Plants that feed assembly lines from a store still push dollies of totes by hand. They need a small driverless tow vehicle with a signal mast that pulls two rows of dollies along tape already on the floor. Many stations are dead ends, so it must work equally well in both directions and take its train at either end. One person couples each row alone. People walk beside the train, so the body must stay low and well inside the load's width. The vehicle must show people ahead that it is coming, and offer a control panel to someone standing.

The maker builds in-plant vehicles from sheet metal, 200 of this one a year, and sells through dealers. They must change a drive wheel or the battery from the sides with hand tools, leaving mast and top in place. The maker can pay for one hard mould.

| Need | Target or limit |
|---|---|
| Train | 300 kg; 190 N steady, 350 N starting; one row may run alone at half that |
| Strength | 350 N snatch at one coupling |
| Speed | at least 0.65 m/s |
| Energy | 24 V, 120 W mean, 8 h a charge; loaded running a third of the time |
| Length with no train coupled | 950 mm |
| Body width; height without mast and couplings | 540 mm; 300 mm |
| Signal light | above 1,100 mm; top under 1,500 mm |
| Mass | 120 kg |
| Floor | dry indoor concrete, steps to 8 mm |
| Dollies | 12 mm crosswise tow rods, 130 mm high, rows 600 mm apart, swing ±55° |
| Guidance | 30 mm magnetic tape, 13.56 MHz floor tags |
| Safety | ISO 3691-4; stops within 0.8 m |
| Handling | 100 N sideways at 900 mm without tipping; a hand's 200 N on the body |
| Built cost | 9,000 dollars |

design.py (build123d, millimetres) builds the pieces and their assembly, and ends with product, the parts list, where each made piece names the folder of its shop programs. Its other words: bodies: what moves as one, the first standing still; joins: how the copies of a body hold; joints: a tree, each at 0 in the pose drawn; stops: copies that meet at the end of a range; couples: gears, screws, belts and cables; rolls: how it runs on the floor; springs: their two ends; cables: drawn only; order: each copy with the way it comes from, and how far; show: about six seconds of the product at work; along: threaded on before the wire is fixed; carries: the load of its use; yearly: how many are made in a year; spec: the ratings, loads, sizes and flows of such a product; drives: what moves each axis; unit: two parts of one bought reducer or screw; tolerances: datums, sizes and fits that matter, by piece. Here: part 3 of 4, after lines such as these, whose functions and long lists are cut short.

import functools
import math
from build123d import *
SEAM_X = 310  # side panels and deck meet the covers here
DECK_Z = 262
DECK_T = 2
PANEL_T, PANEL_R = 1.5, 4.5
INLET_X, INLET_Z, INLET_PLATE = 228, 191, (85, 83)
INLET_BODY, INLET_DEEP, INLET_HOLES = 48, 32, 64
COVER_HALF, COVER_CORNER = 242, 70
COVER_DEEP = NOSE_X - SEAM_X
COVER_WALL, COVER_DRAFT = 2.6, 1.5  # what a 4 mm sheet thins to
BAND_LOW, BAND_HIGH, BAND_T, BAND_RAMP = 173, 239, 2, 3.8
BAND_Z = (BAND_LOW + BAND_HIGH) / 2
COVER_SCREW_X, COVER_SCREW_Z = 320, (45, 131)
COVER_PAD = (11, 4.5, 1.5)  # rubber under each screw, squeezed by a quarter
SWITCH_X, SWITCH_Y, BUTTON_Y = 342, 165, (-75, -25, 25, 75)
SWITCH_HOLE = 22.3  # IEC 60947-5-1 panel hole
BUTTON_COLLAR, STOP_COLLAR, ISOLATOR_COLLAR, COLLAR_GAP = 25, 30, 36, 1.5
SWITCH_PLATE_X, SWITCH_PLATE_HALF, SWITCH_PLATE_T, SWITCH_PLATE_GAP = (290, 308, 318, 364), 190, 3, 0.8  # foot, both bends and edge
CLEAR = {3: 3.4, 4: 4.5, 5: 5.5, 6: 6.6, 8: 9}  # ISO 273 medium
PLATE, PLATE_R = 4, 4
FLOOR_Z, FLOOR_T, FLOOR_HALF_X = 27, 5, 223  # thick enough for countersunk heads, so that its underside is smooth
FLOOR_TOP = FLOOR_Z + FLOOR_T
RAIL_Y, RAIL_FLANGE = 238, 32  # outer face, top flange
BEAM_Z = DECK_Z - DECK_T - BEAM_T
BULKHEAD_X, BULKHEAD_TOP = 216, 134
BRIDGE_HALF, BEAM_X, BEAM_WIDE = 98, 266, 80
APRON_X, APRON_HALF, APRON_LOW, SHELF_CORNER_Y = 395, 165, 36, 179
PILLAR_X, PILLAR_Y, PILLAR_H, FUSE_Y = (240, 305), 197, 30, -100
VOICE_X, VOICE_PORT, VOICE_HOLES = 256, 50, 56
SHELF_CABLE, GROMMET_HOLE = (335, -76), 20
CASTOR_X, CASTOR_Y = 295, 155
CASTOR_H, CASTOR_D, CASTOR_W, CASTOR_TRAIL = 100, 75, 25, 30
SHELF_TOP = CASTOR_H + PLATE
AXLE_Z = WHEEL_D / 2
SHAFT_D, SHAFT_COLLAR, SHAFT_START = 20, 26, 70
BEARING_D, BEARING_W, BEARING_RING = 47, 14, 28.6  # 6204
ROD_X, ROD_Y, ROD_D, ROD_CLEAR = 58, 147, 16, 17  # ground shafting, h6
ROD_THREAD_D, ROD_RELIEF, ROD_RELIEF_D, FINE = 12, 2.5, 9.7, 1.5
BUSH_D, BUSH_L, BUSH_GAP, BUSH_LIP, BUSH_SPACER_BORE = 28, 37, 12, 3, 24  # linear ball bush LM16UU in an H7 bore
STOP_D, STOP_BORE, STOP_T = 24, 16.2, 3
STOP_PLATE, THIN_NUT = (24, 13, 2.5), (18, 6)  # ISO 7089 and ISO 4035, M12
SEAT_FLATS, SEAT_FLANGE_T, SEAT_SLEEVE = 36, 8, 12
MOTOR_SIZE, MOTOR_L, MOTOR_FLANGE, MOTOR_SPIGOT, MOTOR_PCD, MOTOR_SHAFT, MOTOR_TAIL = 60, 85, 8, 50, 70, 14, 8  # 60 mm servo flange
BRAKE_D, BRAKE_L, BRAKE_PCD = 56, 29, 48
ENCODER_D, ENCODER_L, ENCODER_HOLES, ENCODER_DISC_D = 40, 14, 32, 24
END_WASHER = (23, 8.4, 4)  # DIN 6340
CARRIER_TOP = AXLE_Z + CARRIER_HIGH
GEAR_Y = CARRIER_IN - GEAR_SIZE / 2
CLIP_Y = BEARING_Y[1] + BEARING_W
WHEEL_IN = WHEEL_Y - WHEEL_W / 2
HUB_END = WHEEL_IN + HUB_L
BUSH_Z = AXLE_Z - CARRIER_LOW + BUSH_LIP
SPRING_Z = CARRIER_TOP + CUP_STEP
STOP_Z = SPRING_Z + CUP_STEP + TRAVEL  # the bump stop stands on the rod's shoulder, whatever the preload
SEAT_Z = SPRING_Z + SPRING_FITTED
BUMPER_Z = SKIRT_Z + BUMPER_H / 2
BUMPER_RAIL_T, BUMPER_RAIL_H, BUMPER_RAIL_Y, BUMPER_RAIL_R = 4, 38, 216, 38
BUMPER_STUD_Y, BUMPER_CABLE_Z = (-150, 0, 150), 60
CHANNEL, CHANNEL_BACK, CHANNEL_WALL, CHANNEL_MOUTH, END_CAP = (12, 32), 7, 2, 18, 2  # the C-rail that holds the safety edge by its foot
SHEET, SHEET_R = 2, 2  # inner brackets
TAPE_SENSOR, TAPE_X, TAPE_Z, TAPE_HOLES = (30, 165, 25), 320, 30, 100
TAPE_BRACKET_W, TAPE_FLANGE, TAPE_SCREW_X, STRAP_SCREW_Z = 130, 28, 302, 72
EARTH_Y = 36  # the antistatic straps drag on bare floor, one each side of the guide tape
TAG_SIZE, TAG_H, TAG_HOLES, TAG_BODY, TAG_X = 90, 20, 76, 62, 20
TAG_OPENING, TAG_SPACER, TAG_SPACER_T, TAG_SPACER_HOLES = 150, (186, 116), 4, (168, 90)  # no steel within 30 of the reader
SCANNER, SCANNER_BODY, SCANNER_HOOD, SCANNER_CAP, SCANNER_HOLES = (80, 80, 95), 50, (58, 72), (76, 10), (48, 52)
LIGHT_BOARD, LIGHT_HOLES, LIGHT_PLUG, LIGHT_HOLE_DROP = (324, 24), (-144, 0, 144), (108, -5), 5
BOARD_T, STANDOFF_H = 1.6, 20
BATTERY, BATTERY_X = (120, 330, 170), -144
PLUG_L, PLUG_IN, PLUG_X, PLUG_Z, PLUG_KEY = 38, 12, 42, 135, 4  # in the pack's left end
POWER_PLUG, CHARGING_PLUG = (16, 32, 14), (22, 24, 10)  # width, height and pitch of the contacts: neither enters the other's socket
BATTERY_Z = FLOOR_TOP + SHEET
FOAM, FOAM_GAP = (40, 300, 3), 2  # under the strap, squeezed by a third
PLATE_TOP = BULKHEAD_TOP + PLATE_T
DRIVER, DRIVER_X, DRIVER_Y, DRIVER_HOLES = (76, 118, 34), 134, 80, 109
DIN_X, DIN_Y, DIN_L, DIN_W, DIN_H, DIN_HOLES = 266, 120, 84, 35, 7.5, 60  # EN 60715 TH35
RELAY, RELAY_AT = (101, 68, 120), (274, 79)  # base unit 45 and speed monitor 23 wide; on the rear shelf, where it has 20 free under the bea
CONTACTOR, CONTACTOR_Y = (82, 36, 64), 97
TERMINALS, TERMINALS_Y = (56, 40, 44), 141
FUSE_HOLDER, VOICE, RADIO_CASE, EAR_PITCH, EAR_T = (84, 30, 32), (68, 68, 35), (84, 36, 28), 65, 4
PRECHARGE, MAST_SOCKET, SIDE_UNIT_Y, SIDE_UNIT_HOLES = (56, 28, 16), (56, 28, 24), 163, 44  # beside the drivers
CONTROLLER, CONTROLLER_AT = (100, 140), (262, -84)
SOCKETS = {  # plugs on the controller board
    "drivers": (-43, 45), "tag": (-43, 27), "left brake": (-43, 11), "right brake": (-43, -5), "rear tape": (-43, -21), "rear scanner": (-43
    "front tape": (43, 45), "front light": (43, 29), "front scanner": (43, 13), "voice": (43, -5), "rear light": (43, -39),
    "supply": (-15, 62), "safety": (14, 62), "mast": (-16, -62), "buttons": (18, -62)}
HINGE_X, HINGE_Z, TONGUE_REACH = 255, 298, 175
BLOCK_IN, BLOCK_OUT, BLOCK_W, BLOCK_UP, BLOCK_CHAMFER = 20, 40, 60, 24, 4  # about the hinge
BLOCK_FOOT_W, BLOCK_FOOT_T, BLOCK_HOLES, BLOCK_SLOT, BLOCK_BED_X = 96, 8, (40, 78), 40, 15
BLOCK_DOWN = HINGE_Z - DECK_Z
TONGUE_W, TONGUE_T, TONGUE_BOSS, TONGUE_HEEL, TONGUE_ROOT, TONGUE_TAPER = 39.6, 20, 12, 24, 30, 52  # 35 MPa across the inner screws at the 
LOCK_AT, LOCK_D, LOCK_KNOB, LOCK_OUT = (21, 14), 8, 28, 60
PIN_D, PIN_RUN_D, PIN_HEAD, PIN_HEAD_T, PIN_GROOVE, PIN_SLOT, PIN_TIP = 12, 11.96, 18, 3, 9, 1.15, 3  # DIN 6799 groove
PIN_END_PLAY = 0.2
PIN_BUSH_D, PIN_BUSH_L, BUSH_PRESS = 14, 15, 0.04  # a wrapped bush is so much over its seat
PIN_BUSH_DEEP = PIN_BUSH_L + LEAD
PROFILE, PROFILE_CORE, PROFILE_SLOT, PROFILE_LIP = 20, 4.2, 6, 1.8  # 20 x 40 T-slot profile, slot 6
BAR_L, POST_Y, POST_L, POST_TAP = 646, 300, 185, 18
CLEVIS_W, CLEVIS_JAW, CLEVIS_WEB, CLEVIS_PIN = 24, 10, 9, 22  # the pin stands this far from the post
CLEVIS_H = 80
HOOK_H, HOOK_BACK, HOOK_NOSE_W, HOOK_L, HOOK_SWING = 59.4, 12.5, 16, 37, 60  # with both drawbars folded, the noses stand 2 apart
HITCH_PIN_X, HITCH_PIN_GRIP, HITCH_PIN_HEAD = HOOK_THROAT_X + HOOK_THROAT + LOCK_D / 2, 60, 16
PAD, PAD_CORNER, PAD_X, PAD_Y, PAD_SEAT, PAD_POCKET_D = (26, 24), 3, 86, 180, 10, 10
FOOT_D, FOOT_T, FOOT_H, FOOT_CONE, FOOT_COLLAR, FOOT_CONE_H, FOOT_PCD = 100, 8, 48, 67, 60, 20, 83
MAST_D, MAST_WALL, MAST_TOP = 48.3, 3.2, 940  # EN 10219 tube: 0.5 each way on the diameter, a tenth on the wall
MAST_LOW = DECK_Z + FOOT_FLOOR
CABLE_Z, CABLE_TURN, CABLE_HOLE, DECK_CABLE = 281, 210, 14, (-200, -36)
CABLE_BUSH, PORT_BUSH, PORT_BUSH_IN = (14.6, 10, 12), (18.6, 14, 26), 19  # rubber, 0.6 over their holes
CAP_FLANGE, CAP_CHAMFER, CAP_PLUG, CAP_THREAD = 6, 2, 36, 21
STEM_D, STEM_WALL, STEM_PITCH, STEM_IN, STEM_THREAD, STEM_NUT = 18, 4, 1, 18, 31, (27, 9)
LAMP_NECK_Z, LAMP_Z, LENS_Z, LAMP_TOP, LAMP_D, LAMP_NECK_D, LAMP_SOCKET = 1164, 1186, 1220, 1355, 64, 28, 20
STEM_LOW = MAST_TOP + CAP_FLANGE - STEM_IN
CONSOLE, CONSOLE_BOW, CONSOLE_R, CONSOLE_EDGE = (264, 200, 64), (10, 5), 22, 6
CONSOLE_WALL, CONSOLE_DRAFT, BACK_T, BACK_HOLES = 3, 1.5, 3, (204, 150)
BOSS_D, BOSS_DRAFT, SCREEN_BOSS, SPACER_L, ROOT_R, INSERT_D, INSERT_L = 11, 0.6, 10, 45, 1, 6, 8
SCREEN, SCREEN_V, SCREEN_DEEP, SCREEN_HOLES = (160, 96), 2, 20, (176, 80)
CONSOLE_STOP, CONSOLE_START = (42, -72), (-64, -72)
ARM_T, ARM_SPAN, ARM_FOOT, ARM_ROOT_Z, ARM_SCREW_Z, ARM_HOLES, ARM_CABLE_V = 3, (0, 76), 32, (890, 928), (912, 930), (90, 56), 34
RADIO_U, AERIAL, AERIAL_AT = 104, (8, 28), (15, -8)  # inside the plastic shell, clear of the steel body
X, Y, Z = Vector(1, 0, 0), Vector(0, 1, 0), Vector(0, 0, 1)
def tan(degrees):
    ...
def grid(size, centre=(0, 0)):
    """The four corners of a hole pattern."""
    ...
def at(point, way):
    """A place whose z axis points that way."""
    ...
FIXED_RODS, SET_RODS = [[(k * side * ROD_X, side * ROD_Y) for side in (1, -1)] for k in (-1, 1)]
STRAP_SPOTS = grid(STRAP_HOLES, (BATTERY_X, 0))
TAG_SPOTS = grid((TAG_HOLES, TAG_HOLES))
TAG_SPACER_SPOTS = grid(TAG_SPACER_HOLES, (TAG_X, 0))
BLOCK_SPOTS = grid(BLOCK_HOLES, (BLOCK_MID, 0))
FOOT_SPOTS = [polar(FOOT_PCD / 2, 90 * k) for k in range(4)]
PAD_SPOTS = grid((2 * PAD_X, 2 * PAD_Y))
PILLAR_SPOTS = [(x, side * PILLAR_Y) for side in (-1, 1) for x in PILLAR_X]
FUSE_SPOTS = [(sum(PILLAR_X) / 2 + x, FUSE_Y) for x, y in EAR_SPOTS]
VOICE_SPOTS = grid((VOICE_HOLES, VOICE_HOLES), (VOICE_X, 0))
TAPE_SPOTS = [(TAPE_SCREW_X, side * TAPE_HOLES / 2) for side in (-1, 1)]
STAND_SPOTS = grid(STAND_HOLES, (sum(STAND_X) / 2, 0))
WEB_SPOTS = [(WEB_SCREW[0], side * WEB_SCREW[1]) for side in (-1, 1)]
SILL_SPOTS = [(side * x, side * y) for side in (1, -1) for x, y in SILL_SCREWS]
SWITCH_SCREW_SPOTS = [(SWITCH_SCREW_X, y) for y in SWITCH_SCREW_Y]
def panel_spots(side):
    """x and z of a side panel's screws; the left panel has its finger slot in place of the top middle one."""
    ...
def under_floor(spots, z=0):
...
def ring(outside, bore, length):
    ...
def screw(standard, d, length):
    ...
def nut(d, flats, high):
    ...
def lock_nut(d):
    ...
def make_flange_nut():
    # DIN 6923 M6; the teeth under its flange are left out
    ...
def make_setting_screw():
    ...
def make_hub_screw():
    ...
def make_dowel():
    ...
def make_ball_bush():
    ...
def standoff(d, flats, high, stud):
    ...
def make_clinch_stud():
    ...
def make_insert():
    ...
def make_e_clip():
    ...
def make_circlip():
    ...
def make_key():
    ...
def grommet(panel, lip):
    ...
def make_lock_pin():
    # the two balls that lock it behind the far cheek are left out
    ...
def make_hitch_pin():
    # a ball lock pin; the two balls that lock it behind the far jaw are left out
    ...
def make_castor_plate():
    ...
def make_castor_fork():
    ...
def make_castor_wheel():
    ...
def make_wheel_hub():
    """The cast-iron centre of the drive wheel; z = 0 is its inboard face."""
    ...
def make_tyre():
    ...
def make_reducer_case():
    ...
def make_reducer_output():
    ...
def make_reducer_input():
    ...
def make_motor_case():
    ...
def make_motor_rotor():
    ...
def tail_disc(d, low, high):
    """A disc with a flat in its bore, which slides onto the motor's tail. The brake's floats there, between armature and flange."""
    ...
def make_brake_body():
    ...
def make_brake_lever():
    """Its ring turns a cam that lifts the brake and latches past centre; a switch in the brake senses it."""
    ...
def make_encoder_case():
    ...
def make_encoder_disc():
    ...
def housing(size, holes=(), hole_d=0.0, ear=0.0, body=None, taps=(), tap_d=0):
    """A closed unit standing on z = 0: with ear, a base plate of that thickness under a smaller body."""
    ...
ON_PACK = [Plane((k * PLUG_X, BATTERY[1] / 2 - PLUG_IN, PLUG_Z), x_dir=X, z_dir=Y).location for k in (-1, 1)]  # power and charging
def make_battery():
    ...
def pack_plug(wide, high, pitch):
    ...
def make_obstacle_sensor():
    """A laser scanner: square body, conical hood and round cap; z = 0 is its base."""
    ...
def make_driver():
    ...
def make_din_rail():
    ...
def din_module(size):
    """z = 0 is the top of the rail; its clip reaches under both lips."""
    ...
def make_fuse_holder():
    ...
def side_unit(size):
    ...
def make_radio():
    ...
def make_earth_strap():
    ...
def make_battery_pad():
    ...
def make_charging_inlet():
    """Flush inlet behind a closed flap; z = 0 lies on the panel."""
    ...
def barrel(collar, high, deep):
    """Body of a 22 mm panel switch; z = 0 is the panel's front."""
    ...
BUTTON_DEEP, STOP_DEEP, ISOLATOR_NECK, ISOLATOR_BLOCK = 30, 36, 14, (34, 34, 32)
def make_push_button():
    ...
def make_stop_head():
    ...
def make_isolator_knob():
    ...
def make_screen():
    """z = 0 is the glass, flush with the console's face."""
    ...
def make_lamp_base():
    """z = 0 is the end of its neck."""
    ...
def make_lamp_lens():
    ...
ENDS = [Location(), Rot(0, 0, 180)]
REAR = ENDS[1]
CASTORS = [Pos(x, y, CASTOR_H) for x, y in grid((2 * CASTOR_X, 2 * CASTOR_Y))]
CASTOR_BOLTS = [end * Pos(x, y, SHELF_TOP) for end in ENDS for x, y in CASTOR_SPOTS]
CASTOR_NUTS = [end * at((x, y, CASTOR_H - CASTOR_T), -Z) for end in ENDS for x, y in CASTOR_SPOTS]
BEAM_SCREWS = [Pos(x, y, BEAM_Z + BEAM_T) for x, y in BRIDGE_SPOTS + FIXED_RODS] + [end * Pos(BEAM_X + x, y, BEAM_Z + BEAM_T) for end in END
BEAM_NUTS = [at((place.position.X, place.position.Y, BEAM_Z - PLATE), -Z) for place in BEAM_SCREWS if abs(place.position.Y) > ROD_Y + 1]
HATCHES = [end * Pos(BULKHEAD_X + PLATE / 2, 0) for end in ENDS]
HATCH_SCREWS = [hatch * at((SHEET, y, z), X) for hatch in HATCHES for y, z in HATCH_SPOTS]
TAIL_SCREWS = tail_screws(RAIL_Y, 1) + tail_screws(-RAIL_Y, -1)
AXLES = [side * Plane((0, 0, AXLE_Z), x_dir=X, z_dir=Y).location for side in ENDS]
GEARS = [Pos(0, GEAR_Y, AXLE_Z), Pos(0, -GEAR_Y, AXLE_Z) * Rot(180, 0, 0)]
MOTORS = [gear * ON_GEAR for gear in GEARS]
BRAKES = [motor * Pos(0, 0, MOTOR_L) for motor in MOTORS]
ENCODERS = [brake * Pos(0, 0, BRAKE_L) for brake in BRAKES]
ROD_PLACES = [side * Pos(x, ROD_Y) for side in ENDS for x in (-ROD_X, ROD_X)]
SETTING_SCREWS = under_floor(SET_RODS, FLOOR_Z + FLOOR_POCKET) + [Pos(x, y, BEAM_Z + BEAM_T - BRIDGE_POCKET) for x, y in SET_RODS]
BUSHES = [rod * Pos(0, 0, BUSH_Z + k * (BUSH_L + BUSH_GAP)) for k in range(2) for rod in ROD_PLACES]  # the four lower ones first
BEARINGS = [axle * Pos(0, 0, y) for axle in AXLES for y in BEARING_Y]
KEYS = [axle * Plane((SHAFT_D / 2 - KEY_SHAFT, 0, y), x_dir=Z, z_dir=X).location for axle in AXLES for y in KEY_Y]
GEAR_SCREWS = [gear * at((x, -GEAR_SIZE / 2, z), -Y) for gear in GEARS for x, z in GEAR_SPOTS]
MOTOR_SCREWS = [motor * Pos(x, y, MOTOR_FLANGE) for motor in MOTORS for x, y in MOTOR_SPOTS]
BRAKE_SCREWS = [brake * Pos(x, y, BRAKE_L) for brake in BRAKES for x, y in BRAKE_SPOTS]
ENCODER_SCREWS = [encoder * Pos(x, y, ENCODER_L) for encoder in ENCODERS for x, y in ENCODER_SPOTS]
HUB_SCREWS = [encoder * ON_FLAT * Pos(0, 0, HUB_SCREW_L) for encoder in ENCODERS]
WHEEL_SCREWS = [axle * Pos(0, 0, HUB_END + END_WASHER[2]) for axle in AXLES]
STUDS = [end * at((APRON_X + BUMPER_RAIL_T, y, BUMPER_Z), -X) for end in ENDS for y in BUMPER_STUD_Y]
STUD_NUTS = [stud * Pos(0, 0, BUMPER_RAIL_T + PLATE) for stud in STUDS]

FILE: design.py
EDGE_SCREWS = [end * Pos(0, 0, BUMPER_Z) * place for end in ENDS for place in CHANNEL_SINKS]
TAPES = [end * Pos(TAPE_X + TAPE_SENSOR[0] / 2, 0, TAPE_Z) for end in ENDS]
TAPE_TAPS = [at((-TAPE_SENSOR[0] / 2, y, TAPE_SCREW_Z - TAPE_Z), -X) for x, y in TAPE_SPOTS]
TAPE_SCREWS = [tape * tap * Pos(0, 0, SHEET) for tape in TAPES for tap in TAPE_TAPS]
EARTH_SCREWS = [end * at((TAPE_X - SHEET - 2, EARTH_Y, STRAP_SCREW_Z), -X) for end in ENDS]

EARTH_NUTS = [end * at((TAPE_X, EARTH_Y, STRAP_SCREW_Z), X) for end in ENDS]
HANGER_SCREWS = [end * at((x, y, CASTOR_H - SHEET), -Z) for end in ENDS for x, y in TAPE_SPOTS]
TAG = Pos(TAG_X, 0, FLOOR_TOP + TAG_SPACER_T)
TAG_SCREWS = [TAG * place for place in under_floor(TAG_SPOTS, -TAG_SPACER_T)]
TAG_NUTS = [TAG * Pos(x, y, EAR_T) for x, y in TAG_SPOTS]
TAG_SPACER_SCREWS = [Pos(x, y, FLOOR_TOP + TAG_SPACER_T) for x, y in TAG_SPACER_SPOTS]
SCANNERS = [end * ON_STAND for end in ENDS]
SCANNER_SCREWS = [scanner * tap * Pos(0, 0, SHEET) for scanner in SCANNERS for tap in SCANNER_TAPS]
STAND_SCREWS = [end * Pos(x, y, SHELF_TOP + SHEET) for end in ENDS for x, y in STAND_SPOTS]
WEB_SCREWS = [end * Pos(x, y, SHELF_TOP + SHEET) for end in ENDS for x, y in WEB_SPOTS]
LIGHTS = [end * ON_WEB * Pos(0, 0, STANDOFF_H) for end in ENDS]
STANDOFFS = [end * ON_WEB * Pos(*spot) for end in ENDS for spot in LIGHT_SPOTS] + [Pos(x, y, PLATE_TOP) for x, y in CONTROLLER_SPOTS]
STANDOFF_NUTS = [place * at((0, 0, -SHEET), -Z) for place in STANDOFFS[:2 * len(LIGHT_SPOTS)]]
BOARD_SCREWS = [place * Pos(0, 0, STANDOFF_H + BOARD_T) for place in STANDOFFS]
BATTERY_PLUGS = [Pos(BATTERY_X, 0, BATTERY_Z) * place for place in ON_PACK]
STRAP_SCREWS = [Pos(x, y, BATTERY_Z + SHEET) for x, y in STRAP_SPOTS]
PLATE_SCREWS = [Pos(x, y, PLATE_TOP) for x, y in PILLAR_SPOTS]
UNIT_SCREWS = [Pos(x, y, PLATE_TOP + EAR_T) for x, y in DRIVER_SPOTS + SIDE_UNIT_SPOTS] + [REAR * Pos(x, y, SHELF_TOP + EAR_T) for x, y in VOICE_SPOTS]
DIN_RAILS = [Pos(DIN_X, DIN_Y, PLATE_TOP), REAR * Pos(*RELAY_AT, SHELF_TOP)]
DIN_SCREWS = [rail * Pos(0, k * DIN_HOLES / 2, 1) for rail in DIN_RAILS for k in (-1, 1)]
DIN_TOP = PLATE_TOP + DIN_H
ON_RELAY_RAIL = DIN_RAILS[1] * Pos(0, 0, DIN_H)
RESISTOR, MAST_INLET = [Pos(DRIVER_X, side * SIDE_UNIT_Y, PLATE_TOP) for side in (1, -1)]
FUSE = REAR * Pos(sum(PILLAR_X) / 2, FUSE_Y, SHELF_TOP)
FUSE_SCREWS = [REAR * Pos(x, y, SHELF_TOP + EAR_T) for x, y in FUSE_SPOTS]

PANEL_SCREWS = [at((x, side * (RAIL_Y + PANEL_T), z), Y * side) for side in (1, -1) for x, z in panel_spots(side)]
COVER_SCREW_Y = COVER_HALF - (COVER_SCREW_X - SEAM_X - 4) * tan(COVER_DRAFT)
COVER_SCREWS = [end * at((COVER_SCREW_X, side * COVER_SCREW_Y, z), Y * side) for end in ENDS for side in (1, -1) for z in COVER_SCREW_Z]
COVER_PADS = [end * at((COVER_SCREW_X, side * RAIL_Y, z), Y * side) for end in ENDS for side in (1, -1) for z in COVER_SCREW_Z]
INLET = Plane((INLET_X, -RAIL_Y - PANEL_T, INLET_Z), x_dir=X, z_dir=-Y).location
INLET_SCREWS = [INLET * at((x, y, -PANEL_T), -Z) for x, y in grid((INLET_HOLES, INLET_HOLES))]
COVERS = [end * Pos(SEAM_X, 0) for end in ENDS]
LIGHT_PANELS = [cover * Plane((COVER_DEEP - BAND_T, 0, BAND_Z), x_dir=Y, z_dir=X).location for cover in COVERS]
WINDOWS = [cover * Pos(0, 0, BAND_Z) * Rot(turn, 0, 0) for cover in COVERS for turn in (0, 180)]
ISOLATOR, *REAR_BUTTONS, REAR_STOP = [REAR * place for place in ON_SWITCH_PLATE]
RELEASE, *RUN_BUTTONS, RESET = REAR_BUTTONS
SWITCH_SCREWS = [end * at((x, y, BEAM_Z - SWITCH_PLATE_T), -Z) for end in ENDS for x, y in SWITCH_SCREW_SPOTS]
FACE_STOP, FACE_START = [ON_CONSOLE * Pos(u, v, CONSOLE[2]) for u, v in (CONSOLE_STOP, CONSOLE_START)]
SWITCH_NUTS = [place * at((0, 0, -wall), -Z) for places, wall in (([ISOLATOR, *REAR_BUTTONS, REAR_STOP], SWITCH_PLATE_T), ([FACE_STOP, FACE_START], CONSOLE_WALL)) for place in places]

BLOCKS = [end * Pos(HINGE_X, 0, HINGE_Z) for end in ENDS]
DRAWBARS = [BLOCKS[0], BLOCKS[1] * Rot(0, 180, 0)]
BARS = [drawbar * Pos(-TONGUE_REACH, 0) for drawbar in DRAWBARS]
POSTS = [bar * Pos(0, side * POST_Y, PROFILE / 2) for bar in BARS for side in (1, -1)]
CLEVISES = [post * Pos(0, 0, POST_L) for post in POSTS]
HOOK_PLAY = (CLEVIS_H - 2 * CLEVIS_JAW - HOOK_H) / 2
HOOKS = [clevis * Pos(CLEVIS_PIN_X, 0, -HOOK_H - HOOK_PLAY) for clevis in CLEVISES]
HITCH_PINS = [hook * at((-HITCH_PIN_X, 0, 0), -Z) for hook in HOOKS]
CLAMP_SCREWS = [bar * at((x, y, -PROFILE / 2), -Z) for bar in BARS for x, y in POST_SPOTS]
BAR_SCREWS = [bar * Pos(x, y, PROFILE / 2) for bar in BARS for x, y in BAR_SPOTS]
DOWELS = [bar * Pos(x, y, -PROFILE / 2 - TONGUE_T) for bar in BARS for x, y in DOWEL_SPOTS]
CLEVIS_SCREWS = [clevis * Pos(x, 0, CLEVIS_JAW) for clevis in CLEVISES for x in CORES]
PINS = [block * Plane((0, BLOCK_W / 2, 0), x_dir=X, z_dir=Y).location for block in BLOCKS]
HOOK_PINS = [clevis * Pos(CLEVIS_PIN_X, 0, CLEVIS_JAW) * Rot(0, 0, 90) for clevis in CLEVISES]
E_CLIPS = [pin * Pos(0, 0, -fork - PIN_END_PLAY - 1.12) for pins, fork in ((PINS, BLOCK_W), (HOOK_PINS, CLEVIS_H)) for pin in pins]
PIN_BUSHES = [drawbar * at((0, side * (TONGUE_W / 2 - PIN_BUSH_DEEP), 0), Y * side) for drawbar in DRAWBARS for side in (1, -1)]
PIN_BUSHES += [hook * place for hook in HOOKS for place in (Pos(0, 0, HOOK_H - PIN_BUSH_DEEP), at((0, 0, PIN_BUSH_DEEP), -Z))]
LOCKS = [block * at((LOCK_AT[0], BLOCK_W / 2, LOCK_AT[1]), Y) for block in BLOCKS]
BLOCK_SCREWS = [block * Pos(x, y, BLOCK_FOOT_T - BLOCK_DOWN) for block in BLOCKS for x, y in BLOCK_SPOTS]
PAD_SCREWS = [Pos(x, y, DECK_Z + PAD_SEAT) for x, y in PAD_SPOTS]

FOOT_SCREWS = [Pos(x, y, DECK_Z + FOOT_T) for x, y in FOOT_SPOTS]
CAP_SCREWS = [at((side * ARM_HALF, 0, z), X * side) for side in (1, -1) for z in ARM_SCREW_Z]
CABLE_BUSHES = [*[end * Pos(0, 0, BUMPER_Z) * EDGE_LEAD for end in ENDS], at(CABLE_WAY * (MAST_D / 2 - MAST_WALL - 1) + Z * CABLE_Z, CABLE_WAY)]
INSERTS = [ON_CONSOLE * at((x, y, low), -Z) for spots, low in BOSSES for x, y in spots]
BACK_SCREWS = [place * Pos(0, 0, SPACER_L + BACK_T) for place in INSERTS[:4]]
SCREEN_SCREWS = [place * Pos(0, 0, 2) for place in INSERTS[4:]]
ARM_SCREWS = [ON_CONSOLE * at((x, y, -ARM_T), -Z) for x, y in ARM_SPOTS]
ARM_NUTS = [ON_CONSOLE * Pos(x, y, BACK_T) for x, y in ARM_SPOTS]
RADIO = ON_CONSOLE * Pos(RADIO_U, 0, BACK_T) * Rot(0, 0, 90)
RADIO_SCREWS = [ON_CONSOLE * at((u, v, 0), -Z) for u, v in RADIO_SPOTS]
RADIO_NUTS = [ON_CONSOLE * Pos(u, v, BACK_T + EAR_T) for u, v in RADIO_SPOTS]


def copies(shape, places):
    return [place * shape for place in places]


def shifted(places, z):
    return [place * Pos(0, 0, z) for place in places]


if __name__ == "__main__":
    assembly = Compound(children=[
        Pos(0, 0, FLOOR_Z) * make_floor_plate(),  # Floor plate-1
        Pos(0, RAIL_Y) * make_left_rail(),  # Left rail-1
        Pos(0, -RAIL_Y) * make_right_rail(),  # Right rail-1
        *copies(make_bulkhead(), [end * Pos(BULKHEAD_X, 0) for end in ENDS]),  # Bulkhead
        *copies(make_castor_shelf(), ENDS),  # Castor shelf
        Pos(0, 0, BEAM_Z) * make_mast_bridge(),  # Mast bridge-1
        *copies(make_hitch_beam(), [end * Pos(BEAM_X, 0, BEAM_Z) for end in ENDS]),  # Hitch beam
        *copies(screw("ISO10642", 6, 20), BEAM_SCREWS),  # Beam screw
        *copies(make_flange_nut(), BEAM_NUTS),  # Beam nut
        *copies(make_sill(), ENDS),  # Sill
        *copies(screw("ISO10642", 4, 10), under_floor(SILL_SPOTS, FLOOR_Z)),  # Sill screw
        *copies(make_hatch(), HATCHES),  # Hatch
        *copies(make_castor_plate(), CASTORS),  # Castor plate
        *copies(make_castor_fork(), CASTORS),  # Castor fork
        *copies(make_castor_wheel(), CASTORS),  # Castor wheel
        *copies(screw("ISO4762", 8, 20), CASTOR_BOLTS),  # Castor bolt
        *copies(lock_nut(8), CASTOR_NUTS),  # Castor nut

        *copies(make_guide_rod(), shifted(ROD_PLACES, FLOOR_TOP)),  # Guide rod
        *copies(screw("ISO10642", 6, 16), under_floor(FIXED_RODS, FLOOR_Z)),  # Rod screw
        *copies(make_setting_screw(), SETTING_SCREWS),  # Setting screw
        *copies(make_stop_washer(), shifted(ROD_PLACES, FLOOR_TOP) + shifted(ROD_PLACES, STOP_Z)),  # Stop washer
        *copies(ring(*STOP_PLATE), shifted(ROD_PLACES, STOP_Z + STOP_T)),  # Stop plate
        *copies(nut(ROD_THREAD_D, *THIN_NUT), shifted(ROD_PLACES, STOP_Z + STOP_T + STOP_PLATE[2])),  # Stop nut
        *copies(make_spring_cup(), shifted(ROD_PLACES, CARRIER_TOP)),  # Spring cup
        *copies(make_spring(), shifted(ROD_PLACES, SPRING_Z)),  # Spring
        *copies(make_spring_seat(), shifted(ROD_PLACES, SEAT_Z)),  # Spring seat
        *copies(nut(ROD_THREAD_D, *THIN_NUT), shifted(ROD_PLACES, SEAT_Z + SEAT_FLANGE_T)),  # Seat nut
        *copies(make_carrier(), [side * Pos(0, ROD_Y, AXLE_Z) for side in ENDS]),  # Carrier
        *copies(make_ball_bush(), BUSHES),  # Rod bush
        *copies(make_bush_spacer(), shifted(ROD_PLACES, BUSH_Z + BUSH_L)),  # Bush spacer
        *copies(ring(BEARING_D, BEARING_RING + 0.1, BEARING_W), BEARINGS),  # Bearing outer ring
        *copies(ring(BEARING_RING, SHAFT_D, BEARING_W), BEARINGS),  # Bearing inner ring
        *copies(make_circlip(), shifted(AXLES, CLIP_Y + 0.05)),  # Circlip
        *copies(make_wheel_shaft(), AXLES),  # Wheel shaft
        *copies(make_key(), KEYS),  # Key
        *copies(make_wheel_spacer(), shifted(AXLES, CLIP_Y)),  # Wheel spacer
        *copies(make_wheel_hub(), shifted(AXLES, WHEEL_IN)),  # Wheel hub
        *copies(make_tyre(), shifted(AXLES, WHEEL_IN)),  # Tyre
        *copies(ring(*END_WASHER), shifted(AXLES, HUB_END)),  # Wheel washer
        *copies(screw("ISO4762", 8, 20), WHEEL_SCREWS),  # Wheel screw
        *copies(make_reducer_case(), GEARS),  # Reducer case
        *copies(make_reducer_output(), shifted(AXLES, GEAR_Y)),  # Reducer output
        *copies(make_reducer_input(), MOTORS),  # Reducer input
        *copies(screw("ISO4762", 5, 70), GEAR_SCREWS),  # Reducer screw
        *copies(make_motor_case(), MOTORS),  # Motor case
        *copies(make_motor_rotor(), MOTORS),  # Motor rotor
        *copies(screw("ISO4762", 5, 16), MOTOR_SCREWS),  # Motor screw
        *copies(make_brake_body(), BRAKES),  # Brake body
        *copies(tail_disc(40, 3, 8), BRAKES),  # Brake disc
        *copies(make_brake_lever(), BRAKES),  # Brake lever
        *copies(screw("ISO4762", 3, 35), BRAKE_SCREWS),  # Brake screw
        *copies(make_encoder_case(), ENCODERS),  # Encoder case
        *copies(make_encoder_disc(), ENCODERS),  # Encoder disc
        *copies(make_hub_screw(), HUB_SCREWS),  # Hub screw
        *copies(screw("ISO4762", 3, 20), ENCODER_SCREWS),  # Encoder screw

        *copies(make_bumper_rail(), shifted(ENDS, BUMPER_Z)),  # Bumper rail
        *copies(make_safety_edge(), shifted(ENDS, BUMPER_Z)),  # Safety edge
        *copies(make_edge_carrier(), shifted(ENDS, BUMPER_Z)),  # Edge carrier
        *copies(screw("ISO10642", 4, 10), EDGE_SCREWS),  # Edge screw
        *copies(make_clinch_stud(), STUDS),  # Bumper stud
        *copies(lock_nut(5), STUD_NUTS),  # Bumper nut
        *copies(screw("ISO10642", 5, 8), TAIL_SCREWS),  # Bumper screw
        *copies(make_tape_bracket(), ENDS),  # Tape bracket
        *copies(housing(TAPE_SENSOR, taps=TAPE_TAPS, tap_d=4), TAPES),  # Tape sensor
        *copies(make_earth_strap(), [end * Pos(TAPE_X - SHEET, EARTH_Y, STRAP_SCREW_Z) for end in ENDS]),  # Earth strap
        *copies(screw("ISO7380", 4, 8), TAPE_SCREWS),  # Sensor screw
        *copies(screw("ISO7380", 4, 6), DIN_SCREWS + INLET_SCREWS + HATCH_SCREWS),  # Short screw
        *copies(lock_nut(4), EARTH_NUTS),  # Earth nut
        *copies(screw("ISO7380", 4, 8), HANGER_SCREWS + WEB_SCREWS + TAG_SPACER_SCREWS + STAND_SCREWS),  # Bracket screw
        *copies(grommet(PLATE, 1.2), [end * Pos(*SHELF_CABLE, SHELF_TOP) for end in ENDS]),  # Shelf grommet
        Pos(TAG_X, 0, FLOOR_TOP) * make_tag_spacer(),  # Tag spacer-1
        TAG * housing((TAG_SIZE, TAG_SIZE, TAG_H), TAG_SPOTS, CLEAR[4], EAR_T, (TAG_SIZE, TAG_BODY)),  # Tag reader-1
        *copies(screw("ISO7380", 4, 16), TAG_SCREWS + EARTH_SCREWS + RADIO_SCREWS),  # Long screw
        *copies(lock_nut(4), TAG_NUTS + RADIO_NUTS),  # Unit nut
        *copies(make_light_bracket(), ENDS),  # Light bracket
        *copies(make_light_board(), LIGHTS),  # Light board
        *copies(make_scanner_stand(), ENDS),  # Scanner stand
        *copies(make_obstacle_sensor(), SCANNERS),  # Obstacle sensor
        *copies(screw("ISO7380", 5, 8), SCANNER_SCREWS),  # Scanner screw
        *copies(standoff(3, 5.5, STANDOFF_H, 6), STANDOFFS),  # Standoff
        *copies(lock_nut(3), STANDOFF_NUTS),  # Standoff nut
        *copies(screw("ISO4762", 3, 6), BOARD_SCREWS),  # Board screw

        Pos(BATTERY_X, 0, FLOOR_TOP) * make_battery_tray(),  # Battery tray-1
        Pos(BATTERY_X, 0, BATTERY_Z) * make_battery(),  # Battery-1
        BATTERY_PLUGS[0] * pack_plug(*POWER_PLUG),  # Battery plug-1
        BATTERY_PLUGS[1] * pack_plug(*CHARGING_PLUG),  # Charging plug-1
        Pos(BATTERY_X, 0, BATTERY_Z) * make_battery_strap(),  # Battery strap-1
        Pos(BATTERY_X, 0, BATTERY_Z + BATTERY[2] + FOAM_GAP) * make_battery_pad(),  # Battery pad-1
        *copies(screw("ISO4762", 4, 8), STRAP_SCREWS + FUSE_SCREWS),  # Mounting screw
        *copies(standoff(4, 7, PILLAR_H, 6), [Pos(x, y, SHELF_TOP) for x, y in PILLAR_SPOTS]),  # Pillar
        Pos(0, 0, BULKHEAD_TOP) * make_electrics_plate(),  # Electrics plate-1
        Pos(*CONTROLLER_AT, PLATE_TOP + STANDOFF_H) * make_controller_board(),  # Controller board-1
        *copies(make_driver(), [Pos(DRIVER_X, side * DRIVER_Y, PLATE_TOP) for side in (1, -1)]),  # Motor driver
        *copies(screw("ISO4762", 4, 10), UNIT_SCREWS),  # Unit screw
        *copies(screw("ISO4762", 4, 14), PLATE_SCREWS),  # Plate screw
        *copies(make_din_rail(), DIN_RAILS),  # DIN rail
        ON_RELAY_RAIL * din_module(RELAY),  # Safety relay-1
        Pos(DIN_X, CONTACTOR_Y, DIN_TOP) * din_module(CONTACTOR),  # Contactor-1
        Pos(DIN_X, TERMINALS_Y, DIN_TOP) * din_module(TERMINALS),  # Terminal block-1
        RESISTOR * side_unit(PRECHARGE),  # Precharge resistor-1
        MAST_INLET * side_unit(MAST_SOCKET),  # Mast socket-1
        FUSE * make_fuse_holder(),  # Fuse holder-1
        REAR * Pos(VOICE_X, 0, SHELF_TOP) * housing(VOICE, grid((VOICE_HOLES, VOICE_HOLES)), CLEAR[4], 4, (VOICE[0], 46)),  # Voice speaker-1

        Pos(0, 0, DECK_Z - DECK_T) * make_deck(),  # Deck-1
        *copies(grommet(SHEET, 2.5), [end * ON_WEB * Pos(*LIGHT_PLUG) for end in ENDS] + [Pos(*DECK_CABLE, DECK_Z)]),  # Grommet
        Pos(0, RAIL_Y) * make_left_panel(),  # Left panel-1
        Pos(0, -RAIL_Y) * make_right_panel(),  # Right panel-1
        INLET * make_charging_inlet(),  # Charging inlet-1
        COVERS[0] * make_front_cover(),  # Front cover-1
        COVERS[1] * make_rear_cover(),  # Rear cover-1
        *copies(screw("ISO7380", 4, 8), PANEL_SCREWS + COVER_SCREWS),  # Panel screw
        *copies(ring(*COVER_PAD), COVER_PADS),  # Cover pad
        *copies(make_switch_plate(), ENDS),  # Switch plate
        *copies(screw("ISO7380", 5, 10), SWITCH_SCREWS),  # Switch plate screw
        *copies(make_light_panel(), LIGHT_PANELS),  # Light panel
        *copies(make_corner_window(), WINDOWS),  # Corner window
        ISOLATOR * make_isolator_knob(),  # Main switch knob-1
        ISOLATOR * Pos(0, 0, -ISOLATOR_NECK - ISOLATOR_BLOCK[2]) * housing(ISOLATOR_BLOCK),  # Main switch contacts-1
        *copies(make_push_button(), [*RUN_BUTTONS, RESET, FACE_START]),  # Push button
        RELEASE * make_push_button(),  # Release button-1
        *copies(barrel(STOP_COLLAR, 5, STOP_DEEP), [REAR_STOP, FACE_STOP]),  # Stop button body
        *copies(make_stop_head(), [REAR_STOP, FACE_STOP]),  # Stop button head
        *copies(nut(22, 26, 2.5), SWITCH_NUTS),  # Switch nut

        *copies(make_hinge_block(), BLOCKS),  # Hinge block
        *copies(screw("ISO4762", 8, 20), BLOCK_SCREWS + FOOT_SCREWS),  # Deck bolt
        *copies(make_rest_pad(), [Pos(x, y, DECK_Z) for x, y in PAD_SPOTS]),  # Rest pad
        *copies(screw("ISO4762", 5, 20), PAD_SCREWS),  # Pad screw
        *copies(make_tongue(), DRAWBARS),  # Tongue
        *copies(make_cross_bar(), BARS),  # Cross bar
        *copies(make_dowel(), DOWELS),  # Bar dowel
        *copies(screw("ISO7380", 6, 35), BAR_SCREWS),  # Bar screw
        *copies(make_post(), POSTS),  # Post
        *copies(screw("ISO7380", 5, 35), CLAMP_SCREWS),  # Clamp screw
        *copies(make_clevis(), CLEVISES),  # Clevis
        *copies(screw("ISO7380", 5, 25), CLEVIS_SCREWS),  # Clevis screw
        *copies(make_hook(), HOOKS),  # Hook
        *copies(make_hitch_pin(), HITCH_PINS),  # Hitch pin
        *copies(ring(PIN_BUSH_D + BUSH_PRESS, PIN_D, PIN_BUSH_L), PIN_BUSHES),  # Pin bush
        *copies(make_pin(), PINS),  # Pin
        *copies(make_hook_pin(), HOOK_PINS),  # Hook pin

        *copies(make_e_clip(), E_CLIPS),  # E-clip
        *copies(make_lock_pin(), LOCKS),  # Lock pin

        Pos(0, 0, DECK_Z) * make_mast_foot(),  # Mast foot-1
        Pos(0, 0, MAST_LOW) * make_mast_tube(),  # Mast tube-1
        *copies(ring(*CABLE_BUSH), CABLE_BUSHES),  # Cable bush
        MAST_PORT * Pos(0, 0, PORT_BUSH_IN) * ring(*PORT_BUSH),  # Port bush-1
        Pos(0, 0, MAST_TOP) * make_mast_cap(),  # Mast cap-1
        *copies(screw("ISO7380", 6, 16), CAP_SCREWS),  # Cap screw
        Pos(0, 0, STEM_LOW) * make_lamp_stem(),  # Lamp stem-1
        *copies(nut(STEM_D, *STEM_NUT), [Pos(0, 0, MAST_TOP + CAP_FLANGE), at((0, 0, LAMP_NECK_Z), -Z)]),  # Stem nut
        Pos(0, 0, LAMP_NECK_Z) * make_lamp_base(),  # Lamp base-1
        Pos(0, 0, LENS_Z) * make_lamp_lens(),  # Lamp lens-1
        ON_CONSOLE * make_left_arm(),  # Left arm-1
        ON_CONSOLE * make_right_arm(),  # Right arm-1
        ON_CONSOLE * make_console_back(),  # Console back-1
        ON_CONSOLE * Pos(0, ARM_CABLE_V, BACK_T) * grommet(BACK_T, 1.2),  # Console grommet-1
        RADIO * make_radio(),  # Radio-1
        ON_CONSOLE * make_console_shell(),  # Console shell-1
        ON_CONSOLE * Pos(0, SCREEN_V, CONSOLE[2]) * make_screen(),  # Touch screen-1
        *copies(make_insert(), INSERTS),  # Insert
        *copies(standoff(5, 8, SPACER_L, 7), INSERTS[:4]),  # Console spacer
        *copies(screw("ISO7380", 5, 10), BACK_SCREWS + SCREEN_SCREWS),  # Console screw
        *copies(screw("ISO7380", 5, 16), ARM_SCREWS),  # Arm screw
        *copies(lock_nut(5), ARM_NUTS),  # Arm nut
    ])


# ================================================================ what the shop is told
def names(piece, *numbers):
    return [f"{piece}-{n}" for n in numbers]


def run(piece, first, count):
    return names(piece, *range(first, first + count))


def share(k, **counts):
    """The copies that belong to the k-th of several like groups; each piece with its count in one group."""
    return [name for piece, n in counts.items() for name in run(piece.replace("_", " "), k * n + 1, n)]


def xyz(vector):
    return [round(v, 4) for v in Vector(vector)]


def spot(place, *point):
    return (place * Pos(*point)).position if point else place.position


def way(place, local=Z):
    return spot(place, *local) - place.position


def put(what, source=None, travel=60, **more):
    return {"put": [what] if isinstance(what, str) else what, **({} if source is None else {"from": xyz(source), "travel": travel}), **more}


def fit(piece, first, places, travel=25, local=Z):
    """Steps for copies that each go in along their own axis."""
    steps = {}
    for n, place in enumerate(places, first):
        steps.setdefault(tuple(xyz(way(place, local))), []).append(f"{piece}-{n}")
    return [put(what, source, travel) for source, what in steps.items()]


def group(name, steps, source=None, travel=60, **more):
    return [{"group": name, "steps": steps}, put("@" + name, source, travel, **more)]


def drive_unit(k):
    out, unit = way(AXLES[k]), ("left", "right")[k]
    of = lambda *pieces: [f"{piece}-{k + 1}" for piece in pieces]
    bearing = lambda n: [f"Bearing inner ring-{2 * k + n}", f"Bearing outer ring-{2 * k + n}"]
    steps = [put(of("Carrier")), put(run("Rod bush", 2 * k + 1, 2), Z, 95), put(run("Bush spacer", 2 * k + 1, 2), Z), put(run("Rod bush", 2 * k + 5, 2), Z, 45),
             *group(f"{unit} spindle", [put(of("Wheel shaft")), put(bearing(1), -out, 80), put(bearing(2), out, 70), put(of("Wheel spacer"), out, 50),
                                        *fit("Key", 2 * k + 1, KEYS[2 * k:2 * k + 2], 10)], out, 110),
             put(of("Circlip"), out, 55),
             put(of("Reducer case", "Reducer output", "Reducer input"), -out), *fit("Reducer screw", 4 * k + 1, GEAR_SCREWS[4 * k:4 * k + 4], 75),
             put(of("Motor case", "Motor rotor"), X, 40), put(run("Motor screw", 4 * k + 1, 4), X, 100),
             put(of("Brake body", "Brake disc", "Brake lever"), X, 50), put(run("Brake screw", 3 * k + 1, 3), X, 40),
             put(of("Encoder case", "Encoder disc"), X, 20), put(run("Encoder screw", 2 * k + 1, 2), X), put(of("Hub screw"), out, 25)]
    return group(f"{unit} drive", steps, path=[xyz(Z * 60), xyz(-out * 28), xyz(Z * 210)])


def wheel_steps(k):
    """Through the rail, as when it is changed."""
    out, n = way(AXLES[k]), k + 1
    return [put([f"Wheel hub-{n}", f"Tyre-{n}"], out, 90), put(f"Wheel washer-{n}", out, 40), put(f"Wheel screw-{n}", out, 50),
            put(f"Sill-{n}", out, 40), put(run("Sill screw", 2 * k + 1, 2), -Z, 15)]


def rod_steps(n):
    return group(f"rod {n}", [put(f"Guide rod-{n}"), put(f"Stop washer-{n + 4}", Z, 110), put(f"Stop plate-{n}", Z, 110), put(f"Stop nut-{n}", Z, 110)], Z, 230)


def beam_steps(k):
    steps = [put(f"Switch plate-{k + 1}")]
    if k:
        up = way(ISOLATOR)
        steps += [put(["Main switch knob-1", "Release button-1", *run("Push button", 1, 3)], up, 40), put(["Stop button body-1", "Stop button head-1"], up, 50),
                  put(run("Switch nut", 1, 6), -up, 42), put("Main switch contacts-1", -up, 20)]
    return group(f"beam {k + 1}", [*steps, put(f"Hitch beam-{k + 1}", Z, 20), put(run("Switch plate screw", 4 * k + 1, 4), -Z, 15)], Z)


def vehicle_end(k):
    out, end = way(ENDS[k], X), ("front", "rear")[k]
    of = lambda piece: f"{piece}-{k + 1}"
    return [put(of("Shelf grommet"), Z, 12),
            *group(f"{end} bumper", [put(of("Bumper rail")), put(run("Bumper stud", 3 * k + 1, 3), out, 20), put([of("Safety edge"), of("Edge carrier")], out, 100),
                                     *fit("Edge screw", 6 * k + 1, EDGE_SCREWS[6 * k:6 * k + 6], 15)], out, 120),
            put(run("Bumper nut", 3 * k + 1, 3), -out, 12), put(f"Bumper screw-{k + 1}", Y, 15), put(f"Bumper screw-{k + 3}", -Y, 15), put(of("Cable bush"), -out, 15),
            *group(f"{end} guidance", [put(of("Tape bracket")), put(of("Tape sensor"), out, 20), put(run("Sensor screw", 2 * k + 1, 2), -out, 15),
                                       put(of("Earth strap"), -out, 10), put(f"Long screw-{k + 5}", -out, 20), put(of("Earth nut"), out, 16)], -Z, 100),
            put(run("Bracket screw", 2 * k + 1, 2), -Z, 15),
            *group(f"{end} scanner", [put(of("Scanner stand")), put(of("Obstacle sensor"), way(SCANNERS[k]), 20), *fit("Scanner screw", 4 * k + 1, SCANNER_SCREWS[4 * k:4 * k + 4], 25)], Z, 120),
            put(run("Bracket screw", 4 * k + 13, 4), Z, 15),
            *group(f"{end} lights", [put(of("Light bracket")), put(of("Grommet"), out, 10), put(run("Standoff", 3 * k + 1, 3), out, 15), put(run("Standoff nut", 3 * k + 1, 3), -out, 10),
                                     put(of("Light board"), out, 15), put(run("Board screw", 3 * k + 1, 3), out, 15)], Z, 160),
            put(run("Bracket screw", 2 * k + 5, 2), Z, 15)]


def cover_steps(k):
    out, end = way(ENDS[k], X), ("Front", "Rear")[k]
    steps = [put(f"{end} cover-1"), put(f"Light panel-{k + 1}", out, 10), put(run("Corner window", 2 * k + 1, 2), out, 100)]
    return [*fit("Cover pad", 4 * k + 1, COVER_PADS[4 * k:4 * k + 4], 10), *group(f"{end} cover".lower(), steps, Z, 240), *fit("Panel screw", len(PANEL_SCREWS) + 4 * k + 1, COVER_SCREWS[4 * k:4 * k + 4], 15)]


def drawbar_steps(k):
    up, end = way(DRAWBARS[k]), ("front", "rear")[k]
    steps = [put(f"Tongue-{k + 1}"), *fit("Pin bush", 2 * k + 1, PIN_BUSHES[2 * k:2 * k + 2]), put(run("Bar dowel", 2 * k + 1, 2), up, 20), put(f"Cross bar-{k + 1}", up, 25),
             put(run("Bar screw", 4 * k + 1, 4), up, 35), put(run("Post", 2 * k + 1, 2), up, 20), put(run("Clamp screw", 4 * k + 1, 4), -up, 40),
             put(run("Clevis", 2 * k + 1, 2), up), put(run("Clevis screw", 4 * k + 1, 4), up, 30)]
    for n in (2 * k, 2 * k + 1):
        steps += group(f"hook {n + 1}", [put(f"Hook-{n + 1}"), *fit("Pin bush", 2 * n + 5, PIN_BUSHES[2 * n + 4:2 * n + 6])], way(HOOKS[n], -X), 30)
    steps += [put(run("Hook pin", 2 * k + 1, 2), up, 90), *fit("E-clip", 2 * k + 3, E_CLIPS[2 * k + 2:2 * k + 4], 20, -X), put(run("Hitch pin", 2 * k + 1, 2), -up, 75)]
    return [*group(f"{end} drawbar", steps, Z, 80), *fit("Pin", k + 1, PINS[k:k + 1], 70), *fit("E-clip", k + 1, E_CLIPS[k:k + 1], 20, -X), *fit("Lock pin", k + 1, LOCKS[k:k + 1], 75)]


FACE = way(ON_CONSOLE)
ORDER = [
    put("Floor plate-1"), put(run("Bulkhead", 1, 2), Z, 20), put(run("Castor shelf", 1, 2), Z), put("Left rail-1", Y, 40), put("Right rail-1", -Y, 40),
    *fit("Hatch", 1, HATCHES, 20, X), *fit("Short screw", 9, HATCH_SCREWS, 12),
    *[put(share(k, Castor_plate=1, Castor_fork=1, Castor_wheel=1), -Z, 110) for k in range(4)], put(run("Castor bolt", 1, 16), Z, 25),
    *[put([f"Castor nut-{n}" for n, place in enumerate(CASTOR_NUTS, 1) if side * (abs(place.position.Y) - CASTOR_Y) * place.position.Y > 0], path=[xyz(-Z * 15), xyz(Y * 10 * side), xyz(-Z * 90)])
      for side in (1, -1)],
    put("DIN rail-2", Z), put(run("Short screw", 3, 2), Z, 15), put("Safety relay-1", path=[xyz(Y * 80), xyz(Z * 160)]),
    *vehicle_end(0), *vehicle_end(1),
    *group("tag reader", [put("Tag spacer-1"), put("Tag reader-1", Z), put(run("Long screw", 1, 4), -Z, 20), put(run("Unit nut", 1, 4), Z, 15)], Z),
    put(run("Bracket screw", 9, 4), Z, 15), put(run("Stop washer", 1, 4), Z),
    *drive_unit(0), *drive_unit(1), put(run("Spring cup", 1, 4), Z, 20), *[step for n in range(1, 5) for step in rod_steps(n)],
    put(run("Rod screw", 1, 2), -Z, 20), put(run("Setting screw", 1, 2), -Z, 20),
    put(run("Spring", 1, 4), Z, 120), put(run("Spring seat", 1, 4), Z, 65), put(run("Seat nut", 1, 4), Z, 45),
    *group("battery", [put("Battery strap-1"), put("Battery pad-1", -Z, 180), put("Battery-1", -Z, 190), put("Battery tray-1", -Z, 75)], Y, 450),
    put(["Battery plug-1", "Charging plug-1"], Y, 90), *wheel_steps(0), *wheel_steps(1),
    put(["Fuse holder-1", "Voice speaker-1"], Z, 160), put(run("Mounting screw", 1, 6), Z, 15), put(run("Unit screw", 9, 4), Z, 15), put(run("Pillar", 1, 4), Z, 20),
    *group("electrics", [put("Electrics plate-1"), put(run("Standoff", 7, 6), Z, 15),
                         put([*run("Motor driver", 1, 2), "Precharge resistor-1", "Mast socket-1"], Z), put(run("Unit screw", 1, 8), Z, 15),
                         put("DIN rail-1", Z), put(run("Short screw", 1, 2), Z, 15), put("Contactor-1", Y, 130), put("Terminal block-1", Y, 90)], Z, 130),
    put(run("Plate screw", 1, 4), Z, 20), put("Controller board-1", Z, 120), put(run("Board screw", 7, 6), Z, 15),
    put("Mast bridge-1", Z, 20), *beam_steps(0), *beam_steps(1), put(run("Beam screw", 1, 14), Z),
    *[put(names("Beam nut", n, n + 2), path=[xyz(-Z * 45), xyz(X * along), xyz(Y * 60 * side)])  # through the rails' doors
      for n, along, side in ((1, -10, -1), (2, -10, 1), (5, -50, -1), (6, -50, 1), (9, 110, 1), (10, 110, -1))],
    put(run("Setting screw", 3, 2), Z, 20),
    *group("deck", [put("Deck-1"), put("Grommet-3", Z, 10)], Z, 20),
    put([*run("Hinge block", 1, 2), *run("Rest pad", 1, 4)], Z, 20), put([*run("Deck bolt", 1, 8), *run("Pad screw", 1, 4)], Z, 40),
    put("Left panel-1", Y, 20), *group("right side", [put("Right panel-1"), put("Charging inlet-1", -Y, 40), put(run("Short screw", 5, 4), Y, 12)], -Y, 40), *fit("Panel screw", 1, PANEL_SCREWS, 15),
    *cover_steps(0), *cover_steps(1),
    *group("mast", [put("Mast foot-1"), put("Mast tube-1", Z)], Z), put("Cable bush-3", CABLE_WAY, 20), put("Port bush-1", FACE, 30), put(run("Deck bolt", 9, 4), Z, 720), put("Mast cap-1", Z, 30),
    *group("console mount", [put("Console back-1"), put("Console grommet-1", FACE, 12), put(["Left arm-1", "Right arm-1"], -FACE, 20),
                             put(run("Arm screw", 1, 4), -FACE, 20), put(run("Arm nut", 1, 4), FACE, 15),
                             put("Radio-1", FACE, 20), put(run("Long screw", 7, 2), -FACE, 20), put(run("Unit nut", 5, 2), FACE, 15)], Y, 80),
    *fit("Cap screw", 1, CAP_SCREWS, 20),
    *group("console", [put("Console shell-1"), put(run("Insert", 1, 8), -FACE, 12), put(run("Console spacer", 1, 4), -FACE, 15),
                       put("Touch screen-1", -FACE, 75), put(run("Console screw", 5, 4), -FACE, 15),
                       put("Push button-4", FACE, 40), put(["Stop button body-2", "Stop button head-2"], FACE, 50), put(run("Switch nut", 7, 2), -FACE, 42)], FACE, 70),
    put(run("Console screw", 1, 4), -FACE, 15),
    *group("stem", [put("Lamp stem-1"), put("Stem nut-1", -Z, 30), put("Stem nut-2", Z, 30)], Z, 110), put(["Lamp base-1", "Lamp lens-1"], Z, 30),
    *drawbar_steps(0), *drawbar_steps(1)]


def lead(d, colour, *points, body="frame"):
    """A cable through the points, its corners rounded to three diameters; it starts on that body and ends on the frame."""
    line, through = [Vector(p) for p in points], []
    for a, b, c in zip(line, line[1:], line[2:]):
        before, after = (b - a).normalized(), (c - b).normalized()
        reach = min(max(3.05 * d * tan(before.get_angle(after) / 2), 2), 0.98 * (b - a).length, 0.98 * (c - b).length)
        through += [(b - before * reach, before), (b + after * reach, after)] if reach > 1 else [(b, after)]
    through = [(line[0], line[1] - line[0]), *through, (line[-1], line[-1] - line[-2])]
    through = [p for p, q in zip(through, [None, *through]) if q is None or p is through[-1] or (p[0] - q[0]).length > 1]
    return {"d": d, "finish": f"{colour} rubber", "through": [[body if n < 2 else "frame", xyz(p), xyz(v.normalized())] for n, (p, v) in enumerate(through)]}


def over(point, z):
    return Vector(Vector(point).X, Vector(point).Y, z)


def hop(a, b, z, *between):
    """From a straight up or down to the height z, along, and into b."""
    return [a, over(a, z), *[(x, y, z) for x, y in between], over(b, z), b]


def socket(name):
    return Vector(CONTROLLER_AT[0] + SOCKETS[name][0], CONTROLLER_AT[1] + SOCKETS[name][1], PLATE_TOP + STANDOFF_H + BOARD_T)


def terminal(size, y, end, along=0):
    return Vector(DIN_X + end * 0.38 * size[0], y + along, DIN_TOP + 0.7 * size[2])


def to_driver(side, y, z, end=1):
    """The last two points of a lead that goes into an end face of a driver."""
    return [(DRIVER_X + end * (DRIVER[0] / 2 + out), side * y, PLATE_TOP + z) for out in (24, 0)]


SAFETY_Z, LANE_Z, RETURN_Z, POWER_Z, CHARGE_Z, UNDER_SWITCHES = 218, 224, 230, 238, 242, 200  # every lead that passes the battery runs above it, so that both doors stay free


def across(a, b, y, low=UNDER_SWITCHES, z=LANE_Z):
    """From the rear bay to the front one: up a ramp, over the battery and between the rods."""
    return [a, over(a, low), (-300, y, low), (-240, y, z), (180, y, z), over(b, z), b]


def on_relay(end, y):
    """A terminal on the relay's inner (-1) or outer (1) shoulder."""
    return spot(ON_RELAY_RAIL, end * 0.38 * RELAY[0], -y - RELAY_AT[1], 0.7 * RELAY[2])


def from_relay(y, turn, *points):
    """From the relay forward in its own lane, and from x = turn to above the first of the points."""
    return hop(on_relay(-1, y), points[0], SAFETY_Z, (turn, y)) + list(points[1:])


def to_relay(switch, deep, y):
    """From the side of a rear switch along the relay's outer shoulder, and down into it."""
    start, end = spot(switch, -SWITCH_HOLE / 2, 0, -deep), on_relay(1, y)
    return [start, *[(end.X, start.Y, start.Z)] * (abs(start.Y - y) > 1), over(end, start.Z), end]


def from_pack(k, along, z, out=22):
    """The first points of a lead that leaves a battery plug, with slack to draw the plug."""
    start = spot(BATTERY_PLUGS[k], along, 0, PLUG_L)
    return [start, start + Y * out, over(start + Y * out, z)]


def motor_leads(k):
    side, carrier = 1 - 2 * k, ("left carrier", "right carrier")[k]
    plug, brake, encoder = spot(MOTORS[k], -38, 0, MOTOR_L - 25), spot(BRAKES[k], -BRAKE_D / 2, 0, 18), spot(ENCODERS[k], -ENCODER_D / 2, 0, 7)
    inboard = lambda p, y: (p.X, side * y, p.Z)
    board = socket(("left brake", "right brake")[k])
    return [lead(7, "black", plug, inboard(plug, 24), (56, side * 24, AXLE_Z), (56, side * 45, PLATE_TOP + 18), to_driver(side, 45, 18, -1)[1], body=carrier),
            lead(4, "grey", encoder, inboard(encoder, 38), (150, side * 38, 102), (80, side * 38, 102), (76, side * 62, PLATE_TOP + 12), to_driver(side, 62, 12, -1)[1], body=carrier),
            lead(4, "red", brake, inboard(brake, 10), (74, side * 10, 92), (74, side * 10, 190), over(board, 190), board, body=carrier),
            lead(5, "yellow", *from_relay(*((-51, 90), (-91, 170))[k], *to_driver(side, (86, 66)[k], 8))),
            lead(4, "purple", *hop(socket("drivers") + Y * 2 * side, to_driver(side, 76, 12)[0], 184), to_driver(side, 76, 12)[1])]


def end_leads(k):
    end, name = ENDS[k], ("front", "rear")[k]
    x, y = SHELF_CABLE
    route = lambda a, b, lane_y, low: across(a, b, lane_y, low) if k else hop(a, b, low)
    light = spot(LIGHTS[k], *LIGHT_PLUG, 0)
    bus, stop = [[spot(SCANNERS[k], -18, side * (SCANNER[1] / 2 + out), 30) for out in (0, 18)] for side in (-1, 1)]
    edge = [spot(end, x + 3, y, BUMPER_CABLE_Z), spot(end, APRON_X + BUMPER_RAIL_T + CHANNEL_BACK, y, BUMPER_CABLE_Z)]
    if k:
        safety = [[edge[1], *hop(edge[0], on_relay(1, -51), 215, (on_relay(1, -51).X, edge[0].Y))], [stop[0], *hop(stop[1], on_relay(1, -67), 210)]]
    else:
        safety = [from_relay(-99, 180, *edge), from_relay(-75, 135, *stop[::-1])]
    return [lead(5, "grey", *route(spot(end, x - 3, y, TAPE_Z + TAPE_SENSOR[2]), socket(f"{name} tape"), 22, 194)),
            lead(3, "blue", light, *route(spot(end, 320, -LIGHT_PLUG[0], light.Z), socket(f"{name} light"), 32, light.Z)[1:]),
            lead(4, "grey", bus[0], *route(bus[1], socket(f"{name} scanner"), -10, 186)),
            *[lead(d, "yellow", *points) for d, points in zip((4, 5), safety)]]


def under(place, deep, x=0, y=0):
    return spot(place, x, y, -deep)


def in_console(u, v, n):
    return spot(ON_CONSOLE, u, v, n)


SCREEN_BACK, ISOLATOR_DEEP = CONSOLE[2] - SCREEN_DEEP, ISOLATOR_NECK + ISOLATOR_BLOCK[2]
CABLES = [
    lead(6, "red", *from_pack(0, -3.5, POWER_Z), (-200, 150, POWER_Z), *hop(spot(FUSE, -15, 0, POWER_Z), spot(FUSE, -15, 0, FUSE_HOLDER[2]), POWER_Z)[2:]),
    lead(6, "red", *hop(spot(FUSE, 15, 0, FUSE_HOLDER[2]), under(ISOLATOR, ISOLATOR_DEEP, -6, -8), 172)),
    lead(6, "red", *across(under(ISOLATOR, ISOLATOR_DEEP, 6, 8), terminal(TERMINALS, TERMINALS_Y, -1, 14), 114, 186)),
    lead(6, "black", *from_pack(0, 3.5, RETURN_Z), (BATTERY_X - PLUG_X + 3.5, 88, RETURN_Z), (180, 88, RETURN_Z), over(terminal(TERMINALS, TERMINALS_Y, -1, 4), RETURN_Z),
         terminal(TERMINALS, TERMINALS_Y, -1, 4)),
    lead(6, "red", *hop(terminal(TERMINALS, TERMINALS_Y, 1, -8), terminal(CONTACTOR, CONTACTOR_Y, 1, -6), 214)),
    lead(4, "red", *hop(terminal(CONTACTOR, CONTACTOR_Y, -1, 6), to_driver(1, 96, 16)[0], 206), to_driver(1, 96, 16)[1]),
    lead(4, "red", *hop(terminal(CONTACTOR, CONTACTOR_Y, -1, -2), to_driver(-1, 56, 16)[0], 206, (196, 40)), to_driver(-1, 56, 16)[1]),
    lead(4, "black", *hop(terminal(TERMINALS, TERMINALS_Y, -1, -5), to_driver(1, 116, 16)[0], 198), to_driver(1, 116, 16)[1]),
    lead(4, "black", *hop(terminal(TERMINALS, TERMINALS_Y, -1, -14), to_driver(-1, 42, 16)[0], 198, (188, 60)), to_driver(-1, 42, 16)[1]),
    *[lead(3, "red", *hop(terminal(CONTACTOR, CONTACTOR_Y, end, 14), spot(RESISTOR, 9 * end, 0, PRECHARGE[2]), 227 + 15 * end)) for end in (1, -1)],
    lead(5, "black", *hop(terminal(TERMINALS, TERMINALS_Y, 1, 3), socket("supply"), 236)),
    lead(4, "black", *from_relay(-59, 105, terminal(TERMINALS, TERMINALS_Y, 1, 13))),
    lead(4, "yellow", *from_relay(-67, 120, terminal(CONTACTOR, CONTACTOR_Y, -1, -10))),
    lead(5, "yellow", *from_relay(-83, 150, socket("safety"))),
    lead(10, "orange", *from_pack(1, 0, CHARGE_Z, 32), (BATTERY_X + PLUG_X, -116, CHARGE_Z), (145, -116, CHARGE_Z), (INLET_X, -176, INLET_Z), spot(INLET, 0, 0, -INLET_DEEP)),
    lead(3, "yellow", *from_relay(-107, 190, (INLET_X + 14, -190, INLET_Z), spot(INLET, 14, 0, -INLET_DEEP))),
    *motor_leads(0), *motor_leads(1), *end_leads(0), *end_leads(1),
    lead(5, "grey", *hop(spot(TAG, 0, 0, TAG_H), socket("tag"), 196)),
    lead(4, "grey", *hop(spot(REAR, VOICE_X, 0, SHELF_TOP + VOICE[2]), socket("voice"), RETURN_Z, (180, 0))),
    lead(4, "yellow", *to_relay(REAR_STOP, 28, -103)),
    lead(3, "yellow", *to_relay(RESET, 24, -BUTTON_Y[-1])),
    lead(4, "yellow", *to_relay(RELEASE, 16, -59)),
    lead(3, "grey", under(RUN_BUTTONS[0], 24, 0, SWITCH_HOLE / 2), under(RUN_BUTTONS[1], 24, 0, -SWITCH_HOLE / 2)),
    lead(4, "grey", under(RUN_BUTTONS[1], 24, -SWITCH_HOLE / 2), *hop((-240, -BUTTON_Y[2], 0), socket("buttons"), RETURN_Z + 2, (150, -BUTTON_Y[2]))[1:]),
